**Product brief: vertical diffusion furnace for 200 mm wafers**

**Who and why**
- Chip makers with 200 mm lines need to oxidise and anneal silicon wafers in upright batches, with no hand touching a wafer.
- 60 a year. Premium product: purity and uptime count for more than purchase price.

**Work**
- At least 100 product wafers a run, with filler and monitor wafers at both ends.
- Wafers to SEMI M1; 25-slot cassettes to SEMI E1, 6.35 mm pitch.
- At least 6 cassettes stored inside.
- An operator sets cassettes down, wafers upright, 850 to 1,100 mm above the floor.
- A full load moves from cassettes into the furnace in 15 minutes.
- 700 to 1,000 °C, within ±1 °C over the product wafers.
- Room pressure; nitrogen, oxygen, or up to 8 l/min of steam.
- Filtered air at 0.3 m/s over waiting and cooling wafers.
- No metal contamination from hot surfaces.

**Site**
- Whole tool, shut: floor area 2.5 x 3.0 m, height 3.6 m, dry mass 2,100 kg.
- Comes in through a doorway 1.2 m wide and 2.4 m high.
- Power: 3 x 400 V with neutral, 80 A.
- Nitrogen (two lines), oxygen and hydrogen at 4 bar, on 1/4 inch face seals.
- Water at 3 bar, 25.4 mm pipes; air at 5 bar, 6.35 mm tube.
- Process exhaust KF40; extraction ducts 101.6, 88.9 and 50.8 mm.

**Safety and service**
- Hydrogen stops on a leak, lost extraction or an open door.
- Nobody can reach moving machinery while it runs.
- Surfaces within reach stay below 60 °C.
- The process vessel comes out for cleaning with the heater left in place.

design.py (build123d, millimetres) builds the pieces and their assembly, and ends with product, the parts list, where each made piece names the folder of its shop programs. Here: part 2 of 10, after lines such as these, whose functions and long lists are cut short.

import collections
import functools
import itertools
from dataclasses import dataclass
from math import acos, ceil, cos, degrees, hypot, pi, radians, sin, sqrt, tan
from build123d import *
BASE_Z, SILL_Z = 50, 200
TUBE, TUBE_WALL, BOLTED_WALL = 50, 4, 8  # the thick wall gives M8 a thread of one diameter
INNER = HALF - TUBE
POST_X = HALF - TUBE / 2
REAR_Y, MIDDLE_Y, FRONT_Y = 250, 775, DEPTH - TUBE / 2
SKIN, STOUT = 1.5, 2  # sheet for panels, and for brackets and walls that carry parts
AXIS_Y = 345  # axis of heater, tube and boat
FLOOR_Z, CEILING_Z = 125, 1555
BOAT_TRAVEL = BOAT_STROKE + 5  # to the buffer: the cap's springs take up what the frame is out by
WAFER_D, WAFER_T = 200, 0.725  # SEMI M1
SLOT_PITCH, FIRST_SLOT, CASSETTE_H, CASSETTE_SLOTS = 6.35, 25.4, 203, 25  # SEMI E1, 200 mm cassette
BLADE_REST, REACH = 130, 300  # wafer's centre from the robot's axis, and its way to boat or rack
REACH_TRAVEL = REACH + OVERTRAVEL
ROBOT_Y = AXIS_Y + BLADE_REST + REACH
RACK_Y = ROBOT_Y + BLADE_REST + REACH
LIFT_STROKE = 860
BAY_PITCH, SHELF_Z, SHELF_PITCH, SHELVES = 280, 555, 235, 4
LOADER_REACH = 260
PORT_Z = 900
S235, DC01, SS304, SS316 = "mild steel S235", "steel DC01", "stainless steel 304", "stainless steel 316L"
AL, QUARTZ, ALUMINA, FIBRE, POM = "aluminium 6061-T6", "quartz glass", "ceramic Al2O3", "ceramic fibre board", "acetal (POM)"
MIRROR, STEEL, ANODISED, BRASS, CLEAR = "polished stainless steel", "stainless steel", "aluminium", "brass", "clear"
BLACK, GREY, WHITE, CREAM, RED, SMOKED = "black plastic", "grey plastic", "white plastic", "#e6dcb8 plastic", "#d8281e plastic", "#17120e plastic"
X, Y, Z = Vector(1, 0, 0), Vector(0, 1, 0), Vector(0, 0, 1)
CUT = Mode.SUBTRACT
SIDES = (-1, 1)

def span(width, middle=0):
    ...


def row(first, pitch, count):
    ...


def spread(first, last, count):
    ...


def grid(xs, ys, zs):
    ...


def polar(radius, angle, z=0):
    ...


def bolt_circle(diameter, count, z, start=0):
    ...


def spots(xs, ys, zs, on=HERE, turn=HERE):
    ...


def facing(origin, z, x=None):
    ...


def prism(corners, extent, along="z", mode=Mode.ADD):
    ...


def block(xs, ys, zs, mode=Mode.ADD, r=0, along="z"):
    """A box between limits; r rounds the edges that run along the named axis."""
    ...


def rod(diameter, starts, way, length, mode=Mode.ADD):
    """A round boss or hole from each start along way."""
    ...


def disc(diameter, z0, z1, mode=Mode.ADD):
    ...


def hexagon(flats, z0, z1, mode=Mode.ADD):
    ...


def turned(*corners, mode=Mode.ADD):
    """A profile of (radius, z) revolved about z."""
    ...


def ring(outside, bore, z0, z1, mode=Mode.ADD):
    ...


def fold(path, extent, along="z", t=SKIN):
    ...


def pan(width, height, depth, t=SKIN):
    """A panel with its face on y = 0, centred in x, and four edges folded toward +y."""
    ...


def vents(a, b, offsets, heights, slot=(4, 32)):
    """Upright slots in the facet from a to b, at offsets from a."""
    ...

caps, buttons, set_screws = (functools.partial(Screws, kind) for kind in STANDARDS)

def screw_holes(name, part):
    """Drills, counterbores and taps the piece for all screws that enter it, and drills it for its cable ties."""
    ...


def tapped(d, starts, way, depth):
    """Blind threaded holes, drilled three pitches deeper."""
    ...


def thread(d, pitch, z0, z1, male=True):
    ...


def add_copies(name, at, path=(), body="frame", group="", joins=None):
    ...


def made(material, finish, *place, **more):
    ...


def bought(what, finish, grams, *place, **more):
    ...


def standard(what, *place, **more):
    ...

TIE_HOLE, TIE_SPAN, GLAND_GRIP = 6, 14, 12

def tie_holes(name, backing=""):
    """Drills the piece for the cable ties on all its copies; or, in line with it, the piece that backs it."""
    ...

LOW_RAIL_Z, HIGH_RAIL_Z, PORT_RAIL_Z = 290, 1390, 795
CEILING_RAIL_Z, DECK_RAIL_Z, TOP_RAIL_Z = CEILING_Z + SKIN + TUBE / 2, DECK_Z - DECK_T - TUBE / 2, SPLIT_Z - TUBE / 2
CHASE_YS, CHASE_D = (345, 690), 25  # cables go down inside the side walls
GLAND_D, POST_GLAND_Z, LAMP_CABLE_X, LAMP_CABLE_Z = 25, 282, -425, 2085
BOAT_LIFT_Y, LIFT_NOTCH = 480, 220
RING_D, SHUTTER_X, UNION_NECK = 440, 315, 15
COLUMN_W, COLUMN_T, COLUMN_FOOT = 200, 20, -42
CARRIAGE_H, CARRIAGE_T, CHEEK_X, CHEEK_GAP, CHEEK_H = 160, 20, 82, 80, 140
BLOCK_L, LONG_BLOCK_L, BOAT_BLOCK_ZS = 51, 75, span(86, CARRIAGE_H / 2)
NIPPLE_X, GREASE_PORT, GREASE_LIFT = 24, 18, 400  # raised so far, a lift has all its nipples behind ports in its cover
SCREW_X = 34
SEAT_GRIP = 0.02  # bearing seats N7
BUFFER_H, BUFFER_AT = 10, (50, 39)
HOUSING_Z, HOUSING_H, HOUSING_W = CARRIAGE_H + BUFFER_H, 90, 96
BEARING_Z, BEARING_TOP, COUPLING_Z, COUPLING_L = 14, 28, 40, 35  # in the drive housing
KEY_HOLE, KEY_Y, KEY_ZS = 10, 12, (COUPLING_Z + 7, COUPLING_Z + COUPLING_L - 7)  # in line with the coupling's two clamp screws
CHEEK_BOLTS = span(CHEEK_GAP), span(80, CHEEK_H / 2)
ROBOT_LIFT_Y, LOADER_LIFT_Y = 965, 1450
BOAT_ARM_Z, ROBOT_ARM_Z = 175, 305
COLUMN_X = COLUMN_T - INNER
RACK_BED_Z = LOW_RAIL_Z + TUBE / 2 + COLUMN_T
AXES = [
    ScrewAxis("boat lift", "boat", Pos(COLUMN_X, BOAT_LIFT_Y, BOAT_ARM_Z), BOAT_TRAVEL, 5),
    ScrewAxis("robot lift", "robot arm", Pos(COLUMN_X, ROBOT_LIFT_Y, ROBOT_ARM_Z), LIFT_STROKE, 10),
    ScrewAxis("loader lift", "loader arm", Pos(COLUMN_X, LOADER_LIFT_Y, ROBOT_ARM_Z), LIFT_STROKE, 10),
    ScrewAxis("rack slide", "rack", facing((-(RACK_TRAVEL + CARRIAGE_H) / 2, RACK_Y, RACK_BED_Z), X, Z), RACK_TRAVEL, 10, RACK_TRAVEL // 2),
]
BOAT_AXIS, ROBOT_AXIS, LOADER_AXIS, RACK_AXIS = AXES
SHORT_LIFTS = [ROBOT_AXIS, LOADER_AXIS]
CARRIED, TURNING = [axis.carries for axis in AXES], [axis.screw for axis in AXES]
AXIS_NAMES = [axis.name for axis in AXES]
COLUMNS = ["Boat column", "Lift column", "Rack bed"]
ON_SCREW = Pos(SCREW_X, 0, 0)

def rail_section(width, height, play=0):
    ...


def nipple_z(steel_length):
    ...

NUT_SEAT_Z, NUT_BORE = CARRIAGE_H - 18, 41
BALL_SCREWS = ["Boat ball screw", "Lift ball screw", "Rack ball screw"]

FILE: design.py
@made(
    AL, ANODISED, [axis.foot * Pos(0, 0, -BUFFER_H) for axis in AXES], Z * -50,
    screws=caps(6, 30, grid(20, span(78), -22), -X, COLUMNS, sunk=40), group=AXIS_NAMES,
)
def make_foot_housing():
    with BuildPart() as part:
        block((0, 60), span(HOUSING_W), (COLUMN_FOOT + BUFFER_H, 0))
        rod(35, (SCREW_X, 0, 0), -Z, 13, CUT)  # H7: the bearing floats as the screw grows
        rod(30, (SCREW_X, 0, 0), -Z, 40, CUT)
        screw_holes("Foot housing", part)
    return part.part


@bought(
    "precision lock nut M17 x 1", "blackened steel", 28, [axis.head * Pos(SCREW_X, 0, BEARING_TOP) for axis in AXES], Z * 20, TURNING,
    threads=[thread(17, 1, 0, 9, male=False)], group=AXIS_NAMES,
)
def make_lock_nut():
    with BuildPart() as part:
        turned((8.5, 0), (11, 0), (11, 1), (14, 1), (14, 9), (8.5, 9))
    return part.part


@made(AL, ANODISED, [axis.head * ON_SCREW for axis in AXES], Z * 70, group=AXIS_NAMES, joins={"press": "Drive housing"})
def make_bearing_sleeve():
    """Locks the fixed bearing's outer ring against its shoulder, with the motor's spigot behind it."""
    with BuildPart() as part:
        top = HOUSING_H - 3
        turned((15.5, BEARING_TOP), (21.5, BEARING_TOP), (22.02, BEARING_TOP + 2), (22.02, top), (18.5, top), (18.5, 34), (15.5, 34))
        rod(KEY_HOLE, grid(0, KEY_Y, KEY_ZS), X, 30, CUT)
    return part.part


@bought(
    "clamp-hub disc coupling 34 x 35, bores 14", ANODISED, 70, [axis.head * Pos(SCREW_X, 0, COUPLING_Z) for axis in AXES], Z * 50, TURNING,
    joins={"clamp": [*BALL_SCREWS, "Servo shaft"]}, group=AXIS_NAMES,
)
def make_coupling():
    with BuildPart() as part:
        ring(34, 14, 0, COUPLING_L)
        ring(34, 26, 14, 21, CUT)
    return part.part


SERVO = "servo motor 60 frame 400 W 1.27 N m 3000 rpm 200 V, with brake and absolute encoder"
SERVO_SEATS = [axis.head * Pos(SCREW_X, 0, HOUSING_H) for axis in AXES]


@bought(SERVO, "black paint", 1600, SERVO_SEATS, Z * 100, screws=caps(5, 20, bolt_circle(70, 4, 7, 45), -Z, "Drive housing"), group=AXIS_NAMES)
def make_servo_case():
    with BuildPart() as part:
        block(span(60), span(60), (0, 120), r=4)
        for x, y, _ in bolt_circle(80, 4, 0, 45):
            block(span(18, x), span(18, y), (7, 120), CUT)
        disc(52, 120, 145)
        disc(49.95, -3, 0)
        disc(14.1, -3, 40, CUT)
        screw_holes("Servo case", part)
    return part.part


@bought(SERVO, "steel", 85, SERVO_SEATS, (), TURNING, group=AXIS_NAMES)
def make_servo_shaft():
    with BuildPart() as part:
        disc(14, -30, 39.9)
    return part.part


def lift_cover(stroke, block_zs, steel_length):
    half, front = COLUMN_W / 2 + SKIN, 74
    fold([(2 - COLUMN_T, -half), (front, -half), (front, half), (2 - COLUMN_T, half)], (COLUMN_FOOT, stroke + HOUSING_Z + HOUSING_H))
    for y in span(CHEEK_GAP):
        block((front - 3, front), span(16, y), (-4, stroke + CHEEK_H + 4), CUT, r=2, along="x")
    rod(GREASE_PORT, (front, 0, GREASE_LIFT + NUT_SEAT_Z + 5), -X, SKIN, CUT)
    for side in SIDES:
        rod(GREASE_PORT, [(NIPPLE_X, 0, GREASE_LIFT + z + side * nipple_z(steel_length)) for z in block_zs], Y * side, half, CUT)


def cover_screws(stroke, into):
    return [buttons(4, 10, grid(-10, side * (COLUMN_W / 2 + SKIN), (160, stroke - 20)), Y * -side, into) for side in SIDES]


@made(SS304, MIRROR, BOAT_AXIS.foot, X * 20, screws=cover_screws(BOAT_TRAVEL, "Boat column"))
def make_boat_lift_cover():
    with BuildPart() as part:
        lift_cover(BOAT_TRAVEL, BOAT_BLOCK_ZS, BLOCK_L)
        screw_holes("Boat lift cover", part)
    return part.part


@made(SS304, MIRROR, [axis.foot for axis in SHORT_LIFTS], X * 150, screws=cover_screws(LIFT_STROKE, "Lift column"))
def make_lift_cover():
    with BuildPart() as part:
        lift_cover(LIFT_STROKE, [CARRIAGE_H / 2], LONG_BLOCK_L)
        screw_holes("Lift cover", part)
    return part.part


# ---- Clean air and liners ----

CLEAN_W, CLEAN_H, CLEAN_D, CLEAN_Y, CLEAN_Z = 640, 1290, 115, 740, 205
CLEAN = Pos(INNER, CLEAN_Y, CLEAN_Z) * Rot(0, 0, 90)
BLOWER_SPOTS = grid(-130, SKIN, (340, 900))
VANES_T, VANES_W, VANES_H, VANES_X, VANES_Z = 6, 385, 1000, -100, 115
LINER_ZS = (SILL_Z + 5, CEILING_Z - 25)
LINER_SCREW_ZS = LINER_ZS[0] + 150, LINER_ZS[1] - 200


@made(
    SS304, MIRROR, CLEAN, Y * 150,
    screws=buttons(
        5, 10, grid(MIDDLE_Y - CLEAN_Y, SKIN, (200, 1050)) + grid(250, SKIN, (LOW_RAIL_Z - CLEAN_Z, HIGH_RAIL_Z - CLEAN_Z)), -Y,
        ["Middle post", "Long rail"],
    ),
)
def make_clean_air_case():
    with BuildPart() as part:
        pan(CLEAN_W, CLEAN_H, CLEAN_D)
        rod(160, BLOWER_SPOTS, -Y, SKIN, CUT)
        screw_holes("Clean air case", part)
    return part.part


@bought(
    "radial blower 190 on plate, 230 V 60 W", BLACK, 1400, [CLEAN * facing(spot, Y, X) for spot in BLOWER_SPOTS], Z * 150,
    screws=buttons(3, 8, bolt_circle(280, 2, 3, 45), -Z, "Clean air case"),
)
def make_blower():
    with BuildPart() as part:
        block(span(225), span(225), (0, 3), r=8)
        disc(190, 3, 50)
        disc(150, 0, 46, CUT)
        disc(80, 12, 46)
        with PolarLocations(85, 9), Locations((0, 0, 27)):
            Box(40, 38, 34, mode=CUT)
        screw_holes("Blower", part)
    return part.part


@bought(
    "ULPA filter panel 629 x 1279 x 50 in an aluminium frame, with 6 of foam gasket round its edge and a 45 degree honeycomb grille", WHITE, 7700,
    CLEAN * Pos(0, CLEAN_D - 54, CLEAN_H / 2), Y * 60,
)
def make_side_filter():
    """The gasket is squeezed to 4 by the case. The grille turns two thirds of the air through the lowered boat; its cells are drawn as slots"""
    with BuildPart() as part:
        block(span(VANES_W, VANES_X), (50, 50 + VANES_T), span(VANES_H, VANES_Z))
        with Locations(*spots(spread(*span(VANES_W - 25, VANES_X), 37), 50 + VANES_T / 2, VANES_Z, turn=Rot(0, 0, 45))):
            Box(6, 4 * VANES_T, VANES_H - 10, mode=CUT)
        block(span(CLEAN_W - 2 * SKIN), (0, 50), span(CLEAN_H - 2 * SKIN))
        screw_holes("Side filter", part)
    return part.part


@made(
    SS304, STEEL, CLEAN * Pos(0, CLEAN_D + 4, -SKIN) * Rot(0, 0, 180), Y * -40,
    screws=[
        buttons(4, 10, grid(side * (CLEAN_W / 2 + SKIN), 18, (420, CLEAN_H - 120)), X * -side, "Side filter", "Clean air case") for side in SIDES
    ],
)
def make_air_screen():
    """Its fine perforation is drawn as slots"""
    with BuildPart() as part:
        pan(CLEAN_W + 2 * SKIN, CLEAN_H + 2 * SKIN, 28)
        vents((0, 0), (1, 0), spread(-200, 200, 3), row(45, 12, 101), (185, 6))
        screw_holes("Air screen", part)
    return part.part


@made(SS304, MIRROR, Pos(-INNER, REAR_Y, 0), X * 150, screws=buttons(4, 10, grid(SKIN, 0, LINER_SCREW_ZS), -X, "Rear post"))
def make_left_liner():
    with BuildPart() as part:
        block((0, SKIN), (-20, BOAT_LIFT_Y - COLUMN_W / 2 - 8 - REAR_Y), LINER_ZS)
        rod(20, (0, CHASE_YS[0] - REAR_Y, POST_GLAND_Z), X, SKIN, CUT)
        screw_holes("Left liner", part)
    return part.part


@made(SS304, MIRROR, Pos(INNER, REAR_Y, 0), X * -150, screws=buttons(4, 10, grid(-SKIN, 0, LINER_SCREW_ZS), X, "Rear post"))
def make_right_liner():
    with BuildPart() as part:
        block((-SKIN, 0), (-20, CLEAN_Y - CLEAN_W / 2 - 4 - REAR_Y), LINER_ZS)
        screw_holes("Right liner", part)
    return part.part


@made(SS304, MIRROR, Pos(-INNER, MIDDLE_Y, 0), Z * -100, screws=buttons(4, 10, grid(SKIN, 0, LINER_SCREW_ZS), -X, "Middle post"))
def make_middle_liner():
    with BuildPart() as part:
        block((0, SKIN), (BOAT_LIFT_Y + COLUMN_W / 2 + 8 - MIDDLE_Y, ROBOT_LIFT_Y - COLUMN_W / 2 - 8 - MIDDLE_Y), LINER_ZS)
        screw_holes("Middle liner", part)
    return part.part


LOOP_X, LOOP_ANCHOR_Y, LOOP_ANCHOR_Z = -341, 725, 800  # the lifts' cables hang in loops beside their carriages


@made(SS304, MIRROR, Pos(SKIN - INNER, LOOP_ANCHOR_Y, LOOP_ANCHOR_Z), [X * 150, Y * -100], joins={"weld": "Middle liner"})
def make_loop_anchor():
    with BuildPart() as part:
        fold([(LOOP_X + INNER + 20, 0), (0, 0), (0, -30)], span(50), t=STOUT)
        tie_holes("Loop anchor")
    return part.part


HOSE_ANCHOR_Y, HOSE_ANCHOR_Z = 285, 960  # the cap's two hoses hang from here
add_copies("Loop anchor", Pos(SKIN - INNER, HOSE_ANCHOR_Y, HOSE_ANCHOR_Z), X * 150, joins={"weld": "Left liner"})


# ---- Arms of the three lifts ----

BRACKET_L, BRACKET_W, ARM_T = 100, 120, 25
BRACKET_X = COLUMN_X + CHEEK_X
BRACKET_LIP = 6  # a milled edge sets each arm square
ARM_X = BRACKET_X + BRACKET_LIP
BRACKET_SEATS = [
    BOAT_AXIS.carriage * Pos(CHEEK_X, 0, 0), ROBOT_AXIS.carriage * Pos(CHEEK_X, 0, 0),
    LOADER_AXIS.carriage * Pos(CHEEK_X, 0, CHEEK_H) * Rot(180, 0, 0),
]


@made(AL, ANODISED, BRACKET_SEATS, X * 300, CARRIED[:3], screws=caps(6, 30, grid(14, *CHEEK_BOLTS), -X, "Carriage"))
def make_arm_bracket():
    with BuildPart() as part:
        prism([(0, 0), (BRACKET_L, 0), (BRACKET_L, 15), (14, 15, 9.5), (14, CHEEK_H), (0, CHEEK_H)], span(BRACKET_W), "y")
        block((0, BRACKET_LIP), span(BRACKET_W), (-4, 0))
        prism([(10, 10), (BRACKET_L, 10), (BRACKET_L, 15), (BRACKET_L - 5, 15, 10), (14, 96, 10), (14, 110), (10, 110)], span(16), "y")
        rod(TIE_HOLE, grid(0, span(BRACKET_W - 16), CHEEK_H / 2), X, 14, CUT)
        screw_holes("Arm bracket", part)
    return part.part


def arm_root(y):
    """Corners of an arm's end under its bracket, which lies at y from the arm's origin."""
    near, far = span(BRACKET_W, y)
    return [(BRACKET_X + BRACKET_L, far), (ARM_X, far, 6), (ARM_X, near, 6), (BRACKET_X + BRACKET_L - 30, near, 30)]


def arm_bolts(y, arm, hangs=True):
    z, way = (15, -Z) if hangs else (-ARM_T - 15, Z)
    return caps(8, 30, grid((BRACKET_X + 35, BRACKET_X + 85), span(50, y), z), way, arm, "Arm bracket")


CAP_POSTS, CAP_POST_D = bolt_circle(200, 3, 0, 40), 12
TURN_CENTRES, TURN_MOTOR_ANGLE, TURN_HOUSING_D, MOTOR_SEAT = 110.4, 145, 70, 8  # centres for the 430 belt
TURN_MOTOR_BOLTS = bolt_circle(40, 4, MOTOR_SEAT, 45)
TURN_MOTOR_AT = polar(TURN_CENTRES, TURN_MOTOR_ANGLE, -MOTOR_SEAT)
ROBOT_CABLE_WAY, ROBOT_SOCKET, ROBOT_UNION, BULKHEAD_D, ROBOT_GLAND_D = (-228, 156), (-215, 185), (-228, 208), 12, 16
LOADER_ARM_Z, LOADER_Y, LOADER_L = ROBOT_ARM_Z + CHEEK_H + ARM_T, 1330, 335


@made(AL, ANODISED, Pos(0, LOADER_Y, LOADER_ARM_Z), Z * 40, "loader arm", screws=arm_bolts(LOADER_LIFT_Y - LOADER_Y, "Loader arm", hangs=False))
def make_loader_arm():
    """Cranked to pass the tips of the port stage."""
    far, knee = LOADER_LIFT_Y - LOADER_Y + BRACKET_W / 2, BRACKET_X + BRACKET_L
    with BuildPart() as part:
        prism(
            [(ARM_X, 0, 6), (45, 0, 6), (45, 230, 6), (-45, 230, 6), (-45, 58, 10), (-150, 58, 10), (knee, far), (ARM_X, far, 6)], (-ARM_T, 0)
        )
        screw_holes("Loader arm", part)
    return part.part


@made(AL, ANODISED, Pos(0, ROBOT_Y, ROBOT_ARM_Z), Z * 40, "robot arm", group="robot", screws=arm_bolts(ROBOT_LIFT_Y - ROBOT_Y, "Robot arm"))
def make_robot_arm():
    with BuildPart() as part:
        prism([*arm_root(ROBOT_LIFT_Y - ROBOT_Y), (10, -90, 50), (90, 25, 50)], (-ARM_T, 0))
        disc(TURN_HOUSING_D, -ARM_T, 0, CUT)
        rod(64, TURN_MOTOR_AT, -Z, ARM_T, CUT)
        rod(28, TURN_MOTOR_AT, Z, ARM_T, CUT)  # the motor shifts 0.75 each way in these to tension the belt
        rod(5.5, [Vector(TURN_MOTOR_AT) + bolt for bolt in TURN_MOTOR_BOLTS], -Z, MOTOR_SEAT, CUT)
        rod(ROBOT_GLAND_D, (*ROBOT_CABLE_WAY, 0), -Z, ARM_T, CUT)
        rod(BULKHEAD_D, [(*ROBOT_SOCKET, 0), (*ROBOT_UNION, 0)], -Z, ARM_T, CUT)
        screw_holes("Robot arm", part)
    return part.part


# ---- Wafer robot: a belt-driven turn stage, a beam with the reach slide, and a head with five blades ----

ROBOT = Pos(0, ROBOT_Y, ROBOT_ARM_Z)
TURN_HOUSING_H, TURN_TEETH, BELT_PITCH, GROOVE_D, BELT_Z = 70, (60, 20), 5, 3.2, (10, 28)
PULLEY_BORE, PINION_HUB, PINION_FLANGE_T = 20, 24, 2
BEAM_XS, BEAM_W, BEAM_R, BEAM_Z, BEAM_TOP = (-250, 230), 190, 50, (80, 90), 171
HEAD_X, HEAD_L, HEAD_Z, HEAD_TOP = -135, 200, (176, 184), 314
BLADE_Z, BLADE_T, BLADE_W, BLADE_ROOT, BLADES = 270, 2, 50, (-85, -45), 5
JOURNAL_D, SPINDLE_RELIEF_D, SPINDLE_RELIEF_ZS = 30.014, 27.7, (-TURN_HOUSING_H - 1, 2 - TURN_HOUSING_H)
TURRET_X, TURRET_D, TURRET_H, VALVE_PITCH, VALVE_PORT_Z = -122, 120, 66, 20, 18
HUB_WAY_Z, LOOM_Y, PLATE_WAY_X, WING_Z, HEAD_WAY_X = 62, 72, -125, 156, -170  # the way of the head's wires and hose
TURN_BEARINGS = [ROBOT * Pos(0, 0, -13), ROBOT * facing((0, 0, 13 - TURN_HOUSING_H), -Z)]


IN_ROBOT_ARM = {"path": Z * 50, "body": "robot arm", "group": "robot", "joins": {"clamp": "Robot arm"}}
BULKHEAD_ENDS, LOOM_HANGER = (-ARM_T - 10, 12), (-56, 63, -128)


@bought("M12 feed-through connector, 8 poles, with clamp nut", STEEL, 30, ROBOT * Pos(*ROBOT_SOCKET), **IN_ROBOT_ARM)
def make_robot_socket():
    with BuildPart() as part:
        disc(BULKHEAD_D, *BULKHEAD_ENDS)
        hexagon(17, 0, 4)
    return part.part


def gland(diameter, wall, bore=None):
    hexagon(diameter + 6, 0, 7)
    turned((0, 7), (diameter / 2 + 2, 7), (diameter / 2 + 2, diameter / 2 + 14, 6), (0, diameter / 2 + 14))
    disc(diameter, -wall - 6, 0)
    disc(bore or 0.6 * diameter, -wall - 6, diameter + 14, CUT)


@bought("long cable gland M16 with clamp nut", BLACK, 12, ROBOT * Pos(*ROBOT_CABLE_WAY), **IN_ROBOT_ARM)
def make_robot_gland():
    with BuildPart() as part:
        gland(ROBOT_GLAND_D, ARM_T)
    return part.part


@bought("push-in bulkhead union 4, with clamp nut", BRASS, 20, ROBOT * Pos(*ROBOT_UNION), **IN_ROBOT_ARM)
def make_robot_union():
    with BuildPart() as part:
        disc(BULKHEAD_D, *BULKHEAD_ENDS)
        hexagon(14, 0, 4)
        disc(2.5, *BULKHEAD_ENDS, CUT)
    return part.part


@made(
    SS304, MIRROR, ROBOT * Pos(*LOOM_HANGER[:2], -ARM_T), Z * -30, "robot arm", group="robot",
    screws=buttons(4, 10, grid(15, span(16), -STOUT), Z, "Robot arm"),
)
def make_loom_hanger():
    """Holds the head's wires below the spindle, so that they twist along its bore"""
    with BuildPart() as part:
        fold([(24, 0), (0, 0), (0, LOOM_HANGER[2] + ARM_T - 15)], span(30), "y", STOUT)
        screw_holes("Loom hanger", part)
    return part.part


@made(AL, ANODISED, ROBOT, Z * -80, "robot arm", screws=caps(6, 20, bolt_circle(88, 4, -ARM_T - 10, 10), Z, "Robot arm"), group="robot")
def make_turn_housing():
    with BuildPart() as part:
        ring(TURN_HOUSING_D - 0.04, 48, -TURN_HOUSING_H, 0)
        ring(104, 48, -ARM_T - 10, -ARM_T)
        disc(55 - SEAT_GRIP, -13, 0, CUT)
        disc(55 - SEAT_GRIP, -TURN_HOUSING_H, 13 - TURN_HOUSING_H, CUT)
        screw_holes("Turn housing", part)
    return part.part


@standard("BEARING 6006", TURN_BEARINGS, Z * 30, "robot arm", joins={"press": "Turn housing"}, group="robot")
def make_turn_bearing_outer():
    with BuildPart() as part:
        ring(55, 38.3, 0, 13)
    return part.part


@standard("BEARING 6006", TURN_BEARINGS, (), "robot beam", joins={"press": "Turn spindle"}, group="robot")
def make_turn_bearing_inner():
    with BuildPart() as part:
        ring(38, 30, 0, 13)
    return part.part


@made(SS304, STEEL, ROBOT, Z * 100, "robot beam", group="robot", threads=[thread(30, 1.5, SPINDLE_RELIEF_ZS[0], -81)])
def make_turn_spindle():
    """Hollow for the head's cable and vacuum hose; M30 x 1.5 at the foot, and the journal 30 m5."""
    with BuildPart() as part:
        turned((8, -82), (14, -82), (JOURNAL_D / 2, -81), (JOURNAL_D / 2, 0), (18, 0), (18, 2), (32, 2), (32, BELT_Z[0]), (8, BELT_Z[0]))
        ring(PULLEY_BORE - 0.04, 16, BELT_Z[0], BELT_Z[0] + 4)  # centres the pulley
        ring(32, SPINDLE_RELIEF_D, *SPINDLE_RELIEF_ZS, CUT)
        screw_holes("Turn spindle", part)
    return part.part


@bought(
    "precision lock nut M30 x 1.5", "blackened steel", 65, ROBOT * Pos(0, 0, -TURN_HOUSING_H), Z * -20, "robot beam", group="robot",
    threads=[thread(30, 1.5, 0, -10, male=False)],
)
def make_spindle_nut():
    with BuildPart() as part:
        turned((15, 0), (18.5, 0), (18.5, -1), (22.5, -1), (22.5, -10), (15, -10))
    return part.part


TURN_MOTOR = "servo gear motor 42 frame 100 W 200 V, 10 to 1, 2.6 N m 300 rpm, with multi-turn absolute encoder"


@bought(
    TURN_MOTOR, "black paint", 800, ROBOT * Pos(TURN_MOTOR_AT), Z * -100, "robot arm", group="robot",
    screws=caps(4, 16, TURN_MOTOR_BOLTS, -Z, "Turn motor case", "Robot arm"),
)
def make_turn_motor_case():
    with BuildPart() as part:
        block(span(42), span(42), (-50, 0), r=4)
        block(span(40), span(40), (-128, -50), r=6)
        disc(25.95, 0, 4)
        disc(10.1, -20, 4, CUT)
        screw_holes("Turn motor case", part)
    return part.part


@bought(TURN_MOTOR, "steel", 32, ROBOT * Pos(TURN_MOTOR_AT), (), "turn pinion", group="robot")
def make_turn_motor_shaft():
    with BuildPart() as part:
        disc(10, -19.9, 34)
        block((4.5, 6), span(10), (6, 34), CUT)
    return part.part


def pulley_radius(teeth):
    return round(teeth * BELT_PITCH / (2 * pi) - 0.57, 2)  # HTD 5M


def toothed_rim(teeth):
    foot, top = BELT_Z
    disc(2 * pulley_radius(teeth), foot, top)
    rod(GROOVE_D, bolt_circle(2 * pulley_radius(teeth) - 1, teeth, foot), Z, top - foot, CUT)


@made(AL, ANODISED, ROBOT * Pos(*TURN_MOTOR_AT[:2], BELT_Z[0] - PINION_FLANGE_T), Z * 40, "turn pinion", group="robot", joins={"press": "Turn pinion"})
def make_pinion_flange():
    """One on each side of the teeth keeps the belt in its track"""
    with BuildPart() as part:
        ring(40, PINION_HUB - 0.05, 0, PINION_FLANGE_T)
    return part.part


@made(
    AL, ANODISED, ROBOT * Pos(*TURN_MOTOR_AT[:2]), Z * 40, "turn pinion", group="robot", screws=set_screws(4, 8, [(12.5, 0, 5.5)], -X, "Turn pinion")
)
def make_turn_pinion():
    with BuildPart() as part:
        toothed_rim(TURN_TEETH[1])
        disc(PINION_HUB, 1, BELT_Z[1] + 4)
        disc(10, 1, BELT_Z[1] + 4, CUT)
        screw_holes("Turn pinion", part)
    return part.part


@made(AL, ANODISED, ROBOT, Z * 50, "robot beam", group="robot")
def make_turn_pulley():
    with BuildPart() as part:
        toothed_rim(TURN_TEETH[0])
        disc(70, BELT_Z[1], BEAM_Z[0])
        disc(PULLEY_BORE, BELT_Z[0], BEAM_Z[0], CUT)
        rod(16, (0, 0, HUB_WAY_Z), Y, 40, CUT)
        screw_holes("Turn pulley", part)
    return part.part


@bought("toothed belt HTD 430-5M-15", "black rubber", 18, ROBOT * Rot(0, 0, TURN_MOTOR_ANGLE), Z * 50, "robot arm", group="robot", material="rubber")
def make_turn_belt():
    """Drawn without its teeth"""
    large, small = map(pulley_radius, TURN_TEETH)
    wrap = degrees(acos((large - small) / TURN_CENTRES))
    with BuildPart() as part:
        for more, mode in ((1.8, Mode.ADD), (0, CUT)):
            (x0, y0, _), (x1, y1, _) = polar(large + more, wrap), polar(small + more, wrap)
            with BuildSketch(Plane.XY.offset(BELT_Z[0] + 1.5)):
                with BuildLine():
                    ThreePointArc((x0, y0), (-large - more, 0), (x0, -y0))
                    ThreePointArc((TURN_CENTRES + x1, y1), (TURN_CENTRES + small + more, 0), (TURN_CENTRES + x1, -y1))
                    for side in SIDES:
                        Line((x0, side * y0), (TURN_CENTRES + x1, side * y1))
                make_face()
            extrude(amount=15, mode=mode)
    return part.part


add_copies("Pinion flange", ROBOT * Pos(*TURN_MOTOR_AT[:2], BELT_Z[1]), Z * 20, "turn pinion", "robot")


@made(
    AL, ANODISED, ROBOT, Z * 20, "robot beam", group="robot",
    screws=caps(6, 80, bolt_circle(48, 4, BEAM_Z[1] - 6.5, 45), -Z, "Turn spindle", "Turn pulley", 6.5),
)
def make_beam_plate():
    with BuildPart() as part:
        block(BEAM_XS, span(BEAM_W), BEAM_Z, r=BEAM_R)
        disc(20, *BEAM_Z, CUT)
        block(span(50, PLATE_WAY_X), span(20, LOOM_Y), BEAM_Z, CUT, r=8)
        screw_holes("Beam plate", part)
    return part.part


SLIDE = ROBOT * facing((HEAD_X, 0, BEAM_Z[1]), X, Z)  # x is up and z the travel
SLIDE_RAIL_Y, SLIDE_SCREW, SLIDE_BUFFER, SLIDER_L = 40, (25, -25), (36, 14), 44
SLIDE_ENDS = -SLIDER_L / 2 - BUFFER_H, REACH_TRAVEL + SLIDER_L / 2 + BUFFER_H
ON_SLIDE_SCREW, REACH_BLOCK_L = SLIDE * Pos(*SLIDE_SCREW), 36
REACH_BALL_SCREW = f"ball screw 12 x 10, stroke {REACH_TRAVEL}"


@bought(
    "miniature linear guide rail size 15 x 355", STEEL, 360, SLIDE * Pos(0, SLIDE_RAIL_Y, 0), X * 20, "robot beam", group="robot",
    screws=caps(3, 12, grid(6, 0, row(-10, 80, 5)), -X, "Beam plate", sunk=4),
)
def make_reach_rail():
    """Screwed at every other hole"""
    with BuildPart() as part:
        prism(rail_section(15, 10), (-25, REACH_TRAVEL + 25))
        screw_holes("Reach rail", part)
    return part.part


@bought("miniature linear guide block size 15", STEEL, 70, SLIDE * Pos(0, SLIDE_RAIL_Y, 0), Z * 60, "robot head", group="robot")
def make_reach_block():
    with BuildPart() as part:
        block((3, 16), span(32), span(43))
        prism(rail_section(15, 10, 0.03), span(43), mode=CUT)
        screw_holes("Reach block", part)
    return part.part


@made(AL, ANODISED, SLIDE, X * 100, "robot head", group="robot", screws=caps(3, 12, grid(24, span(25, SLIDE_RAIL_Y), span(20)), -X, "Reach block", sunk=4))
def make_reach_slider():
    with BuildPart() as part:
        block((16, 28), (0, SLIDE_RAIL_Y + 18), span(SLIDER_L))
        block((4, 46), (-48, 22), span(SLIDER_L))
        block((46, HEAD_Z[0] - BEAM_Z[1]), span(12), span(SLIDER_L))
        block((WING_Z - BEAM_Z[1] - 6, WING_Z - BEAM_Z[1]), (-LOOM_Y - 14, 0), span(SLIDER_L))
        block((46, WING_Z - BEAM_Z[1]), (-48, 0), (-SLIDER_L / 2, 10))
        block((4, WING_Z - BEAM_Z[1]), (-LOOM_Y - 14, -6), (10, SLIDER_L / 2), CUT)
        for side in SIDES:
            tapped(5, (*SLIDE_BUFFER, side * SLIDER_L / 2), Z * -side, 10)
        rod(24.5, (*SLIDE_SCREW, -SLIDER_L / 2), Z, SLIDER_L, CUT)
        screw_holes("Reach slider", part)
    return part.part


add_copies("Buffer", [SLIDE * facing((*SLIDE_BUFFER, side * SLIDER_L / 2), Z * side) for side in SIDES], Z * 20, "robot head", "robot")


@bought(
    REACH_BALL_SCREW, "steel", 330, ON_SLIDE_SCREW, Z * 100, "reach screw", group="robot",
    threads=[thread(8, 1, SLIDE_ENDS[0] - 9, SLIDE_ENDS[0] - 14)],
)
def make_reach_ball_screw():
    with BuildPart() as part:
        disc(6, SLIDE_ENDS[0] - 23, 0)
        disc(8, SLIDE_ENDS[0] - 14, SLIDE_ENDS[1] + 8)
        disc(12, SLIDE_ENDS[0] - 2, SLIDE_ENDS[1])
    return part.part


@bought(
    REACH_BALL_SCREW, "steel", 120, ON_SLIDE_SCREW * Pos(0, 0, 10), (), "robot head", group="robot",
    screws=caps(4, 16, bolt_circle(32, 2, 8), -Z, "Reach slider"),
)
def make_reach_ball_nut():
    with BuildPart() as part:
        block(span(40), span(28), (0, 8), r=8)
        disc(24, -28, 0)
        disc(12.1, -28, 8, CUT)
        screw_holes("Reach ball nut", part)
    return part.part


REACH_BEARINGS = [ON_SLIDE_SCREW * facing((0, 0, SLIDE_ENDS[0] - 2), -Z), ON_SLIDE_SCREW * Pos(0, 0, SLIDE_ENDS[1])]


@standard("BEARING 608", REACH_BEARINGS, Z * 20, "robot beam", joins={"press": ["Reach drive block", "Reach foot block"]}, group="robot")
def make_reach_bearing_outer():
    with BuildPart() as part:
        ring(22, 12.8, 0, 7)
    return part.part


@standard("BEARING 608", REACH_BEARINGS, (), "reach screw", joins={"press": "Reach ball screw"}, group="robot")
def make_reach_bearing_inner():
    with BuildPart() as part:
        ring(12.5, 8, 0, 7)
    return part.part


@made(
    AL, ANODISED, SLIDE * Pos(0, 0, SLIDE_ENDS[1]), Z * 30, "robot beam", group="robot", screws=caps(4, 16, grid(10, (-54, 28), 8), -X, "Beam plate")
)
def make_reach_foot_block():
    with BuildPart() as part:
        block((0, 10), (-60, 34), (0, 16))
        block((0, 47), (-48, 22), (0, 16))
        rod(18, (*SLIDE_SCREW, 0), Z, 16, CUT)
        rod(22 - SEAT_GRIP, (*SLIDE_SCREW, 0), Z, 7, CUT)
        screw_holes("Reach foot block", part)
    return part.part


@standard("ISO4035 M8x1", ON_SLIDE_SCREW * Pos(0, 0, SLIDE_ENDS[0] - 13), Z * -20, "reach screw", group="robot")
def make_reach_lock_nut():
    with BuildPart() as part:
        hexagon(13, 0, 4)
        turned((4, 0), (6.2, 0), (7.6, 0.8), (7.6, 3.2), (6.2, 4), (4, 4), mode=Mode.INTERSECT)
    return part.part


@made(
    AL, ANODISED, SLIDE * Pos(0, 0, SLIDE_ENDS[0]), Z * -50, "robot beam", group="robot",
    screws=caps(4, 16, grid(10, (-54, 28), -12), -X, "Beam plate"),
)
def make_reach_drive_block():
    """Its shoulder takes the screw's thrust one way, the foot block's the other."""
    with BuildPart() as part:
        block((0, 10), (-60, 34), (-REACH_BLOCK_L, 0))
        block((0, 47), (-48, 22), (-REACH_BLOCK_L, 0))
        rod(20, (*SLIDE_SCREW, 0), -Z, REACH_BLOCK_L, CUT)
        rod(22 - SEAT_GRIP, (*SLIDE_SCREW, 0), -Z, 9, CUT)
        rod(22, (*SLIDE_SCREW, -REACH_BLOCK_L), Z, 3, CUT)  # for the motor's spigot
        rod(14, (*SLIDE_SCREW, -23), X, 30, CUT)  # key window for the coupling
        screw_holes("Reach drive block", part)
    return part.part


@bought(
    "clamp-hub coupling 19 x 18, bores 6", ANODISED, 12, ON_SLIDE_SCREW * Pos(0, 0, SLIDE_ENDS[0] - 33), Z * -30, "reach screw", group="robot",
    joins={"clamp": ["Reach ball screw", "Reach motor shaft"]},
)
def make_reach_coupling():
    with BuildPart() as part:
        ring(19, 6, 0, 18)
    return part.part


REACH_MOTOR = "closed-loop stepper motor 42 frame 24 V 0.3 N m 1800 rpm, with built-in drive and absolute encoder"
REACH_MOTOR_SEAT = ON_SLIDE_SCREW * Pos(0, 0, SLIDE_ENDS[0] - REACH_BLOCK_L)


@bought(
    REACH_MOTOR, "black paint", 290, REACH_MOTOR_SEAT, Z * -60, "robot beam", group="robot",
    screws=caps(3, 45, grid(span(31), span(31), -38), Z, "Reach drive block"),
)
def make_reach_motor_case():
    with BuildPart() as part:
        block(span(42), span(42), (-38, 0), r=4)
        disc(21.95, 0, 2)
        disc(6.1, -20, 2, CUT)
        screw_holes("Reach motor case", part)
    return part.part


@bought(REACH_MOTOR, "steel", 7, REACH_MOTOR_SEAT, (), "reach screw", group="robot")
def make_reach_motor_shaft():
    with BuildPart() as part:
        disc(6, -19.9, 11)
    return part.part


def skirt(xs, extent):
    """A polished band round a plate with rounded corners, its seam at the rear."""
    (x0, x1), y, r = (xs[0] - SKIN, xs[1] + SKIN), BEAM_W / 2 + SKIN, BEAM_R + SKIN
    fold([(x0, -0.25), (x0, -y, r), (x1, -y, r), (x1, y, r), (x0, y, r), (x0, 0.25)], extent)


def skirt_screws(xs, z, into):
    return [buttons(3, 8, grid(xs, side * (BEAM_W / 2 + SKIN), z), Y * -side, into) for side in SIDES]


@made(SS304, MIRROR, ROBOT, Y * -100, "robot beam", group="beam cover", screws=skirt_screws((-180, 160), sum(BEAM_Z) / 2, "Beam plate"))
def make_beam_skirt():
    with BuildPart() as part:
        skirt(BEAM_XS, (BEAM_Z[0], BEAM_TOP))
        screw_holes("Beam skirt", part)
    return part.part


@made(SS304, MIRROR, ROBOT * Pos(0, 0, BEAM_TOP), Z * 20, "robot beam", group="beam cover", joins={"weld": "Beam skirt"})
def make_beam_lid():
    with BuildPart() as part:
        block((BEAM_XS[0] - SKIN, BEAM_XS[1] + SKIN), span(BEAM_W + 2 * SKIN), (0, SKIN), r=BEAM_R + SKIN)
        block((HEAD_WAY_X - 16, HEAD_X + REACH_TRAVEL + 28), span(16), (0, SKIN), CUT, r=4)
    return part.part


@made(AL, ANODISED, ROBOT, [Z * 30, Y * -100], "robot head", screws=caps(5, 20, grid(span(28, HEAD_X), 0, HEAD_Z[1]), -Z, "Reach slider"))
def make_head_floor():
    with BuildPart() as part:
        block(span(HEAD_L, HEAD_X), span(BEAM_W), HEAD_Z, r=BEAM_R)
        rod(12, (HEAD_WAY_X, 0, HEAD_Z[0]), Z, HEAD_Z[1] - HEAD_Z[0], CUT)
        screw_holes("Head floor", part)
    return part.part


@made(AL, ANODISED, ROBOT, Y * -100, "robot head", screws=caps(5, 20, grid(sum(BLADE_ROOT) / 2, span(70), HEAD_Z[1] + 10), -Z, "Head floor"))
def make_blade_post():
    with BuildPart() as part:
        half = [(42, HEAD_Z[1]), (42, HEAD_Z[1] + 10), (BLADE_W / 2, HEAD_Z[1] + 10, 4.5), (BLADE_W / 2, BLADE_Z)]
        prism(half + [(-y, *rest) for y, *rest in half[::-1]], BLADE_ROOT, "x")
        rod(5, (sum(BLADE_ROOT) / 2, 0, BLADE_Z), -Z, 25, CUT)  # vacuum way
        rod(5, (BLADE_ROOT[0], 0, BLADE_Z - 20), X, 20, CUT)
        screw_holes("Blade post", part)
    return part.part


HEAD_SCREW_XS = span(70, HEAD_X)
HEAD_REAR, EYE_YS, EYE_Z, SENSOR_WAY = HEAD_X - HEAD_L / 2, span(22), BLADE_Z + 5, (-165, -78)


@made(
    SS304, MIRROR, ROBOT, Z * 150, "robot head",
    screws=skirt_screws(HEAD_SCREW_XS[0], sum(HEAD_Z) / 2, "Head floor") + skirt_screws(HEAD_SCREW_XS[1], HEAD_TOP - 4, "Head top"),
)
def make_head_skirt():
    with BuildPart() as part:
        skirt(span(HEAD_L, HEAD_X), (HEAD_Z[0], HEAD_TOP))
        block((BLADE_ROOT[1], 0), span(BLADE_W + 8), (BLADE_Z - 4, BLADE_Z + 32), CUT, r=3, along="x")
        rod(12, grid(HEAD_REAR, EYE_YS, EYE_Z), -X, SKIN, CUT)
        screw_holes("Head skirt", part)
    return part.part


@bought(
    "laser wafer mapping sensor, reflective, 40 to 115 range, 24 V", BLACK, 60, ROBOT * Pos(HEAD_REAR, 0, EYE_Z), Z * 80, "robot head",
    screws=buttons(3, 8, grid(-SKIN, span(50), 0), X, "Mapping sensor", "Head skirt"),
)
def make_mapping_sensor():
    """Counts the wafers' edges in boat and cassette while the lift runs past them"""
    with BuildPart() as part:
        block((0, 20), span(60), span(36), r=3, along="x")
        rod(10, grid(0, EYE_YS, 0), X, 2, CUT)
        screw_holes("Mapping sensor", part)
    return part.part


BLADE_ZS, PAD_X = row(BLADE_Z, SLOT_PITCH, BLADES), BLADE_REST

@made(ALUMINA, "white ceramic", spots(0, 0, BLADE_ZS, ROBOT), X * 60, "robot head")
def make_blade():
    """A groove in the underside leads the vacuum from the root to the pad under the wafer.
    It passes only 3 l/min, so that a blade at an empty slot leaves the others their grip."""
    port = sum(BLADE_ROOT) / 2
    with BuildPart() as part:
        prism(
            [(BLADE_ROOT[0], -BLADE_W / 2), (PAD_X + 55, -BLADE_W / 2, 15), (PAD_X + 55, BLADE_W / 2, 15), (BLADE_ROOT[0], BLADE_W / 2)],
            (0.2, BLADE_T),
        )
        block((port, PAD_X), span(1.5), (0, 0.5), CUT)
        rod(5, grid((port, PAD_X), 0, 0), Z, BLADE_T, CUT)
        rod(30, (PAD_X, 0, BLADE_T - 0.3), Z, 1, CUT)
        screw_holes("Blade", part)
    return part.part


@made("polyimide film", "#b8741e plastic", spots(0, 0, BLADE_ZS, ROBOT), X * 60, "robot head", joins={"glue": "Blade"})
def make_blade_foil():
    """Closes the blade's groove."""
    with BuildPart() as part:
        block((BLADE_ROOT[0], PAD_X + 20), span(BLADE_W), (0, 0.2))
        rod(5, (sum(BLADE_ROOT) / 2, 0, 0), Z, 0.2, CUT)
        screw_holes("Blade foil", part)
    return part.part


@made(AL, ANODISED, spots(0, 0, [z + BLADE_T for z in BLADE_ZS[:-1]], ROBOT), X * 60, "robot head")
def make_blade_spacer():
    with BuildPart() as part:
        block(BLADE_ROOT, span(BLADE_W), (0, SLOT_PITCH - BLADE_T))
        rod(5, (sum(BLADE_ROOT) / 2, 0, 0), Z, SLOT_PITCH, CUT)
        screw_holes("Blade spacer", part)
    return part.part


@made(
    AL, ANODISED, ROBOT * Pos(0, 0, BLADE_ZS[-1] + BLADE_T), Z * 20, "robot head",
    screws=caps(3, 45, grid(span(24, sum(BLADE_ROOT) / 2), span(34), 5), -Z, "Blade post", ["Blade", "Blade foil", "Blade spacer"]),
)
def make_blade_clamp():
    with BuildPart() as part:
        block(BLADE_ROOT, span(BLADE_W), (0, 5))
        screw_holes("Blade clamp", part)
    return part.part


@made(AL, ANODISED, ROBOT * Pos(0, 0, HEAD_TOP), Z * 20, "robot head")
def make_head_top():
    with BuildPart() as part:
        block(span(HEAD_L + 2 * SKIN, HEAD_X), span(BEAM_W + 2 * SKIN), (0, 3), r=BEAM_R + SKIN)
        block(span(HEAD_L, HEAD_X), span(BEAM_W), (-8, 0), r=BEAM_R)
        rod(60, (TURRET_X, 0, -8), Z, 11, CUT)
        rod(8, (*SENSOR_WAY, -8), Z, 11, CUT)
        screw_holes("Head top", part)
    return part.part


@made(AL, ANODISED, ROBOT * Pos(TURRET_X, 0, HEAD_TOP + 3), [Z * 30, Y * -100], "robot head", screws=caps(3, 12, bolt_circle(136, 2, 6), -Z, "Head top"))
def make_turret():
    """Hood over the vacuum hoses."""
    r = TURRET_D / 2
    with BuildPart() as part:
        turned((r - 3, 0), (r + 15, 0), (r + 15, 6), (r, 6), (r, TURRET_H, 2), (0, TURRET_H), (0, TURRET_H - 3), (r - 3, TURRET_H - 3))
        rod(12, grid(0, row(-VALVE_PITCH, VALVE_PITCH, 3), VALVE_PORT_Z), -X, r, CUT)
        screw_holes("Turret", part)
    return part.part


@bought(
    "vacuum valve island, five stations with vacuum switches and a sensor input, 24 V 5 W", WHITE, 125, ROBOT * Pos(HEAD_X - 85, 0, HEAD_TOP + 3), Y * -100, "robot head",
    screws=caps(3, 12, grid(14, span(80), 6), -Z, "Head top"),
)
def make_vacuum_valves():
    """One station and one hose serve all five blades"""
    ys = row(-2 * VALVE_PITCH, VALVE_PITCH, BLADES)
    with BuildPart() as part:
        block((-28, 21), span(92), (0, 6))
        for y in ys:
            block((-28, 8), span(12, y), (6, 26))
        rod(7, grid(-28, ys, VALVE_PORT_Z), -X, 8)
        screw_holes("Vacuum valves", part)
    return part.part


# ---- Cassette rack: two columns of four shelves ----

RACK_Z = RACK_BED_Z + CHEEK_X
RACK = Pos(0, RACK_Y, RACK_Z)
RACK_W, RACK_D, RACK_T = 580, 230, 10
SHELF_ZS = row(SHELF_Z - RACK_Z, SHELF_PITCH, SHELVES + 1)
BAY_XS, CASSETTE_W, CASSETTE_FRONT, CASSETTE_BACK, CROSSBAR_YS, CASSETTE_FEET = span(BAY_PITCH), 224, -85, 110, (-45, 35), (60, 78)


def guide_rib(edge, side, z=0, width=8):
    """Section of a rib that leads a cassette's edge to within 0.5 of its place."""
    return [(edge + side * u, z + v) for u, v in ((0.5, 0), (width, 0), (width, 5), (3.5, 5), (0.5, 2))]


@made(
    AL, ANODISED, RACK, Z * 20, "rack",
    screws=caps(6, 20, [(z - CARRIAGE_H / 2, y, RACK_T) for y, z in itertools.product(*CHEEK_BOLTS)], -Z, "Carriage"),
)
def make_rack_base():
    with BuildPart() as part:
        block(span(RACK_W), span(RACK_D), (0, RACK_T))
        screw_holes("Rack base", part)
    return part.part


@made(
    AL, ANODISED, [RACK * Rot(0, 0, turn) * Pos(RACK_W / 2, 0, 0) for turn in (0, 180)], Y * 100, "rack",
    screws=caps(5, 20, grid(4.5, 0, [z - RACK_T / 2 for z in (RACK_T, *SHELF_ZS)]), -X, ["Rack base", "Rack shelf"], sunk=5.5),
)
def make_rack_side():
    """Base and shelves lie in its grooves, which set them level."""
    with BuildPart() as part:
        block((-2, RACK_T), span(RACK_D), (-6, SHELF_ZS[-1] + 6))
        for z in (RACK_T, *SHELF_ZS):
            block((-2, 0), span(RACK_D), span(RACK_T + 0.1, z - RACK_T / 2), CUT)
        for z in SHELF_ZS[:-1]:
            block((-2, RACK_T), span(RACK_D - 60), (z + 20, z + SHELF_PITCH - 30), CUT, r=10, along="x")
        screw_holes("Rack side", part)
    return part.part


@made(AL, ANODISED, spots(0, 0, SHELF_ZS, RACK), Y * 240, "rack")
def make_rack_shelf():
    """Ribs locate the cassettes both ways; the notches let the loader's fork sink through."""
    with BuildPart() as part:
        block(span(RACK_W), span(RACK_D), (-RACK_T, 0))
        for x, side in itertools.product(BAY_XS, SIDES):
            prism(guide_rib(x + side * CASSETTE_W / 2, side), span(80), "y")
            prism(guide_rib(CASSETTE_FRONT, -1), span(16, x + side * (CASSETTE_W / 2 - 9)), "x")
            prism(guide_rib(CASSETTE_BACK, 1, width=RACK_D / 2 - CASSETTE_BACK), span(16, x + side * sum(CASSETTE_FEET) / 2), "x")
        for x in BAY_XS:
            block(span(110, x), (-70, RACK_D), (-RACK_T, 0), CUT, r=8)
        screw_holes("Rack shelf", part)
    return part.part


@made(
    AL, ANODISED, RACK * Pos(0, -RACK_D / 2, 0), Y * -100, "rack",
    screws=caps(4, 16, grid(0, -8, [z - RACK_T / 2 for z in SHELF_ZS[::4]]), Y, "Rack shelf"),
)
def make_rack_post():
    with BuildPart() as part:
        block(span(36), (-8, 0), (SHELF_ZS[0] - RACK_T - 2, SHELF_ZS[-1] + 2))
        screw_holes("Rack post", part)
    return part.part


@made(
    SS304, MIRROR, RACK * Pos(0, -RACK_D / 2 - SKIN, 0), Y * -20, "rack",
    screws=buttons(4, 10, grid(span(400), 0, RACK_T / 2), Y, "Rack base"),
)
def make_rack_apron():
    top = SHELF_ZS[0] - RACK_T - 4
    with BuildPart() as part:
        fold([(15, top), (0, top), (0, -5)], span(RACK_W - 8), "x")
        screw_holes("Rack apron", part)
    return part.part


# ---- Cassette loader and tilting port stage ----

LOADER = Pos(0, LOADER_Y, LOADER_ARM_Z)
LOADER_SLIDER_Y, FORK_Z, FORK_T = 295, 69, 8
FORK_CENTRE = RACK_Y + LOADER_REACH - LOADER_Y
ACTUATOR = "belt-driven electric slide actuator, stroke 260, 24 V 40 W, 60 N"


@bought(ACTUATOR, ANODISED, 2100, LOADER, X * 100, "loader arm", screws=caps(5, 20, grid(span(72), (25, 205), 6), -Z, "Loader arm"))
def make_loader_actuator():
    with BuildPart() as part:
        block(span(60), (0, LOADER_L), (0, 50))
        block(span(84), (10, 220), (0, 6))
        block(span(56), (250, LOADER_L), (-70, 0), r=5)
        for width, zs in ((40.1, (34.95, 45.05)), (20.1, (45, 50))):
            block(span(width), (LOADER_SLIDER_Y - LOADER_REACH - 25, LOADER_SLIDER_Y + 25), zs, CUT)
        screw_holes("Loader actuator", part)
    return part.part


@bought(ACTUATOR, ANODISED, 230, LOADER * Pos(0, LOADER_SLIDER_Y, 0), (), "loader fork")
def make_loader_slider():
    with BuildPart() as part:
        block(span(40), span(50), (35, 45))
        block(span(20), span(50), (45, 51))
        block(span(64), span(50), (51, FORK_Z))
        screw_holes("Loader slider", part)
    return part.part


@made(
    AL, ANODISED, LOADER * Pos(0, 0, FORK_Z), X * 100, "loader fork",
    screws=caps(4, 16, grid(span(48), span(32, LOADER_SLIDER_Y), FORK_T), -Z, "Loader slider"),
)
def make_loader_fork():
    """Two ribs hold the cassette by its crossbar when the fork stops hard."""
    with BuildPart() as part:
        block(span(90), (FORK_CENTRE - 60, LOADER_SLIDER_Y + 25), (0, FORK_T), r=10)
        for y, side in zip(CROSSBAR_YS, SIDES):
            prism(guide_rib(FORK_CENTRE + y, side, FORK_T), span(70), "x")
        block(span(40), span(60, FORK_CENTRE + sum(CROSSBAR_YS) / 2), (0, FORK_T), CUT, r=10)
        screw_holes("Loader fork", part)
    return part.part


FORK_SEAT = LOADER * Pos(0, FORK_CENTRE, FORK_Z + FORK_T)
RACK_SEATS = spots(BAY_XS[1], 0, SHELF_ZS[2], RACK)


@bought(
    "wafer cassette 200 mm, 25 slots, SEMI E1", "#2a2c30 plastic", 620, [*RACK_SEATS, FORK_SEAT], Z * 10,
    ["rack"] * len(RACK_SEATS) + ["loader fork"],
    joins={"rests": ["Rack shelf", "Loader fork"]}, prop=True,
)
def make_cassette():
    half, slot = CASSETTE_W / 2, WAFER_D / 2 + 1.5
    inner, outer = CASSETTE_FEET
    wall = [(94, CASSETTE_FRONT), (half, CASSETTE_FRONT), (half, 35), (outer, 85), (outer, CASSETTE_BACK), (inner, CASSETTE_BACK), (inner, 72), (94, 20)]
    with BuildPart() as part:
        for side in SIDES:
            prism([(side * x, y) for x, y in wall], (0, CASSETTE_H))
        with BuildSketch(*[Plane.XY.offset(z - 0.9) for z in row(FIRST_SLOT, SLOT_PITCH, CASSETTE_SLOTS)]):
            Polygon((-slot, -90), (slot, -90), (slot, 32), (58, 94), (-58, 94), (-slot, 32), align=None)
        extrude(amount=1.8, mode=CUT)
        block(span(CASSETTE_W), CROSSBAR_YS, (0, 6))
        block(span(CASSETTE_W), (CASSETTE_FRONT, 35), (CASSETTE_H - 4, CASSETTE_H))
    return part.part


STAGE_PIVOT = (0, 1688, PORT_Z - 20)
STAGE, STAGE_HALF, FLAP_Y, FLAP_W, FLAP_ZS = Pos(STAGE_PIVOT), 120, 30, 280, (-20, 390)  # the cassette's far corner swings on a radius of 380
TABLE_H, TABLE_CASE_H, TABLE_BOLTS, TABLE_PCD, STAGE_BOSS = 80, 68, 72, 32, 12
SHUTTER_RISE = 20
SHUTTER_TOP = CEILING_RAIL_Z + TUBE / 2 + SHUTTER_RISE
STAGE_DROP = PORT_RAIL_Z + TUBE / 2 - STAGE_PIVOT[2]
STAGE_BRACKETS = [STAGE * Pos(STAGE_HALF + RACK_T + TABLE_H, 0, 0), STAGE * Rot(0, 0, 180) * Pos(STAGE_HALF + RACK_T + STAGE_BOSS + 1.5, 0, 0)]


@made(AL, ANODISED, STAGE_BRACKETS, Y * -70, screws=caps(6, 20, grid((25, 50), 0, STAGE_DROP + 10), -Z, "Deck bearer"))
def make_stage_bracket():
    with BuildPart() as part:
        prism([(0, STAGE_DROP), (62, STAGE_DROP), (62, STAGE_DROP + 10), (10, STAGE_DROP + 10, 7.5), (10, 55), (0, 55)], span(56), "y")
        rod(14, (0, 0, 0), X, 10, CUT)
        screw_holes("Stage bracket", part)
    return part.part


ROTARY_TABLE = "double-vane rotary air actuator table, bore 50 x 38, 9 N m at 5 bar, with crossed rollers, throttles, stops and reed switches"
TABLE_SEATS = [Pos(SHUTTER_X, AXIS_Y, SHUTTER_TOP) * Rot(180, 0, 0), STAGE_BRACKETS[0] * facing((0, 0, 0), -X, Y)]


@bought(
    ROTARY_TABLE, ANODISED, 1200, TABLE_SEATS, [[Z * -30], [Z * 5]],
    screws=caps(6, 20, grid(0, span(TABLE_BOLTS), -8), Z, "Rotary case", ["Shutter bracket", "Stage bracket"], 2),
)
def make_rotary_case():
    with BuildPart() as part:
        block(span(60), span(110), (0, TABLE_CASE_H), r=3)
        disc(45.1, TABLE_CASE_H - 14, TABLE_CASE_H, CUT)
        screw_holes("Rotary case", part)
    return part.part


@bought(ROTARY_TABLE, ANODISED, 160, TABLE_SEATS, (), ["shutter", "stage"])
def make_rotary_table():
    with BuildPart() as part:
        disc(45, TABLE_CASE_H - 13.95, TABLE_H)
        screw_holes("Rotary table", part)
    return part.part


@made(AL, ANODISED, Pos(SHUTTER_X, AXIS_Y, SHUTTER_TOP), X * 100, screws=caps(6, 30, grid(POST_X - SHUTTER_X, span(70), -1.5), -Z, "Short rail", sunk=11.5))
def make_shutter_bracket():
    foot = span(42, POST_X - SHUTTER_X)
    with BuildPart() as part:
        block((-28, foot[1]), span(110), (0, 10), r=5)
        block(foot, span(110), (-SHUTTER_RISE, 0), r=5)
        screw_holes("Shutter bracket", part)
    return part.part


def stage_cheek():
    prism([(-200, 0), (-28, -25, 20), (FLAP_Y, -25, 15), (FLAP_Y, 200), (8, 200), (-20, 22, 20), (-200, 22)], (0, RACK_T), "x")


TRAY_BOLTS, STAGE_SEAT_Y = (-170, -50), RACK_Y + LOADER_REACH - STAGE_PIVOT[1]


@made(
    AL, ANODISED, STAGE * Pos(STAGE_HALF, 0, 0), Y * 100, "stage",
    screws=[
        caps(4, 16, [(4.5, y, z) for y, z, _ in bolt_circle(TABLE_PCD, 4, 0, 45)], X, "Rotary table", sunk=4.5),
        caps(4, 16, grid(RACK_T, TRAY_BOLTS, 16), -X, "Stage tray"),
    ],
)
def make_driven_cheek():
    with BuildPart() as part:
        stage_cheek()
        screw_holes("Driven cheek", part)
    return part.part


@made(AL, ANODISED, STAGE, Y * 100, "stage")
def make_stage_tray():
    with BuildPart() as part:
        block(span(2 * STAGE_HALF), (-293, FLAP_Y - 2), (12, 20))
        for side in SIDES:
            prism(guide_rib(side * CASSETTE_W / 2, side, 20), span(80, STAGE_SEAT_Y), "y")
        block(span(116), (-320, -15), (12, 20), CUT, r=8)
        screw_holes("Stage tray", part)
    return part.part


@bought(
    "flanged plain bearing 10 x 14 x 11", "#d8c890 plastic", 2, STAGE_BRACKETS[1] * facing((0, 0, 0), X), Z * -20, joins={"press": "Stage bracket"}
)
def make_stage_bush():
    with BuildPart() as part:
        turned((5.03, -1), (9, -1), (9, 0), (7.02, 0), (7.02, 10), (5.03, 10))
    return part.part


@made(AL, ANODISED, STAGE * Pos(-STAGE_HALF - RACK_T, 0, 0), Y * 100, "stage", screws=caps(4, 16, grid(0, TRAY_BOLTS, 16), X, "Stage tray"))
def make_idle_cheek():
    with BuildPart() as part:
        stage_cheek()
        rod(22, (0, 0, 0), -X, STAGE_BOSS)
        rod(8, (-STAGE_BOSS, 0, 0), X, STAGE_BOSS + RACK_T, CUT)
        screw_holes("Idle cheek", part)
    return part.part


@bought(
    "shoulder screw ISO 7379 10 x 12, M8", STEEL, 20, STAGE * facing((-STAGE_HALF - RACK_T - STAGE_BOSS, 0, 0), -X), Z * 40, "stage",
    threads=[thread(8, 1.25, 0, -13)],
)
def make_stage_pin():
    with BuildPart() as part:
        turned((0, -13), (4, -13), (4, 0), (5, 0), (5, 12), (8, 12), (8, 19), (0, 19))
        hexagon(5, 15, 19, CUT)
    return part.part


@made(
    POM, WHITE, spots(span(sum(CASSETTE_FEET)), STAGE_SEAT_Y + CASSETTE_BACK + 1, 20, STAGE), Y * 80, "stage",
    screws=caps(5, 20, grid(0, (30, 55), 10), -Z, "Stage tray"),
)
def make_stage_rest():
    """The cassette's two feet lie on these while the stage is tilted out."""
    with BuildPart() as part:
        prism([(0, 0), (65, 0), (65, 10), (18, 10, 5), (18, 190), (0, 190)], span(25), "x")
        screw_holes("Stage rest", part)
    return part.part
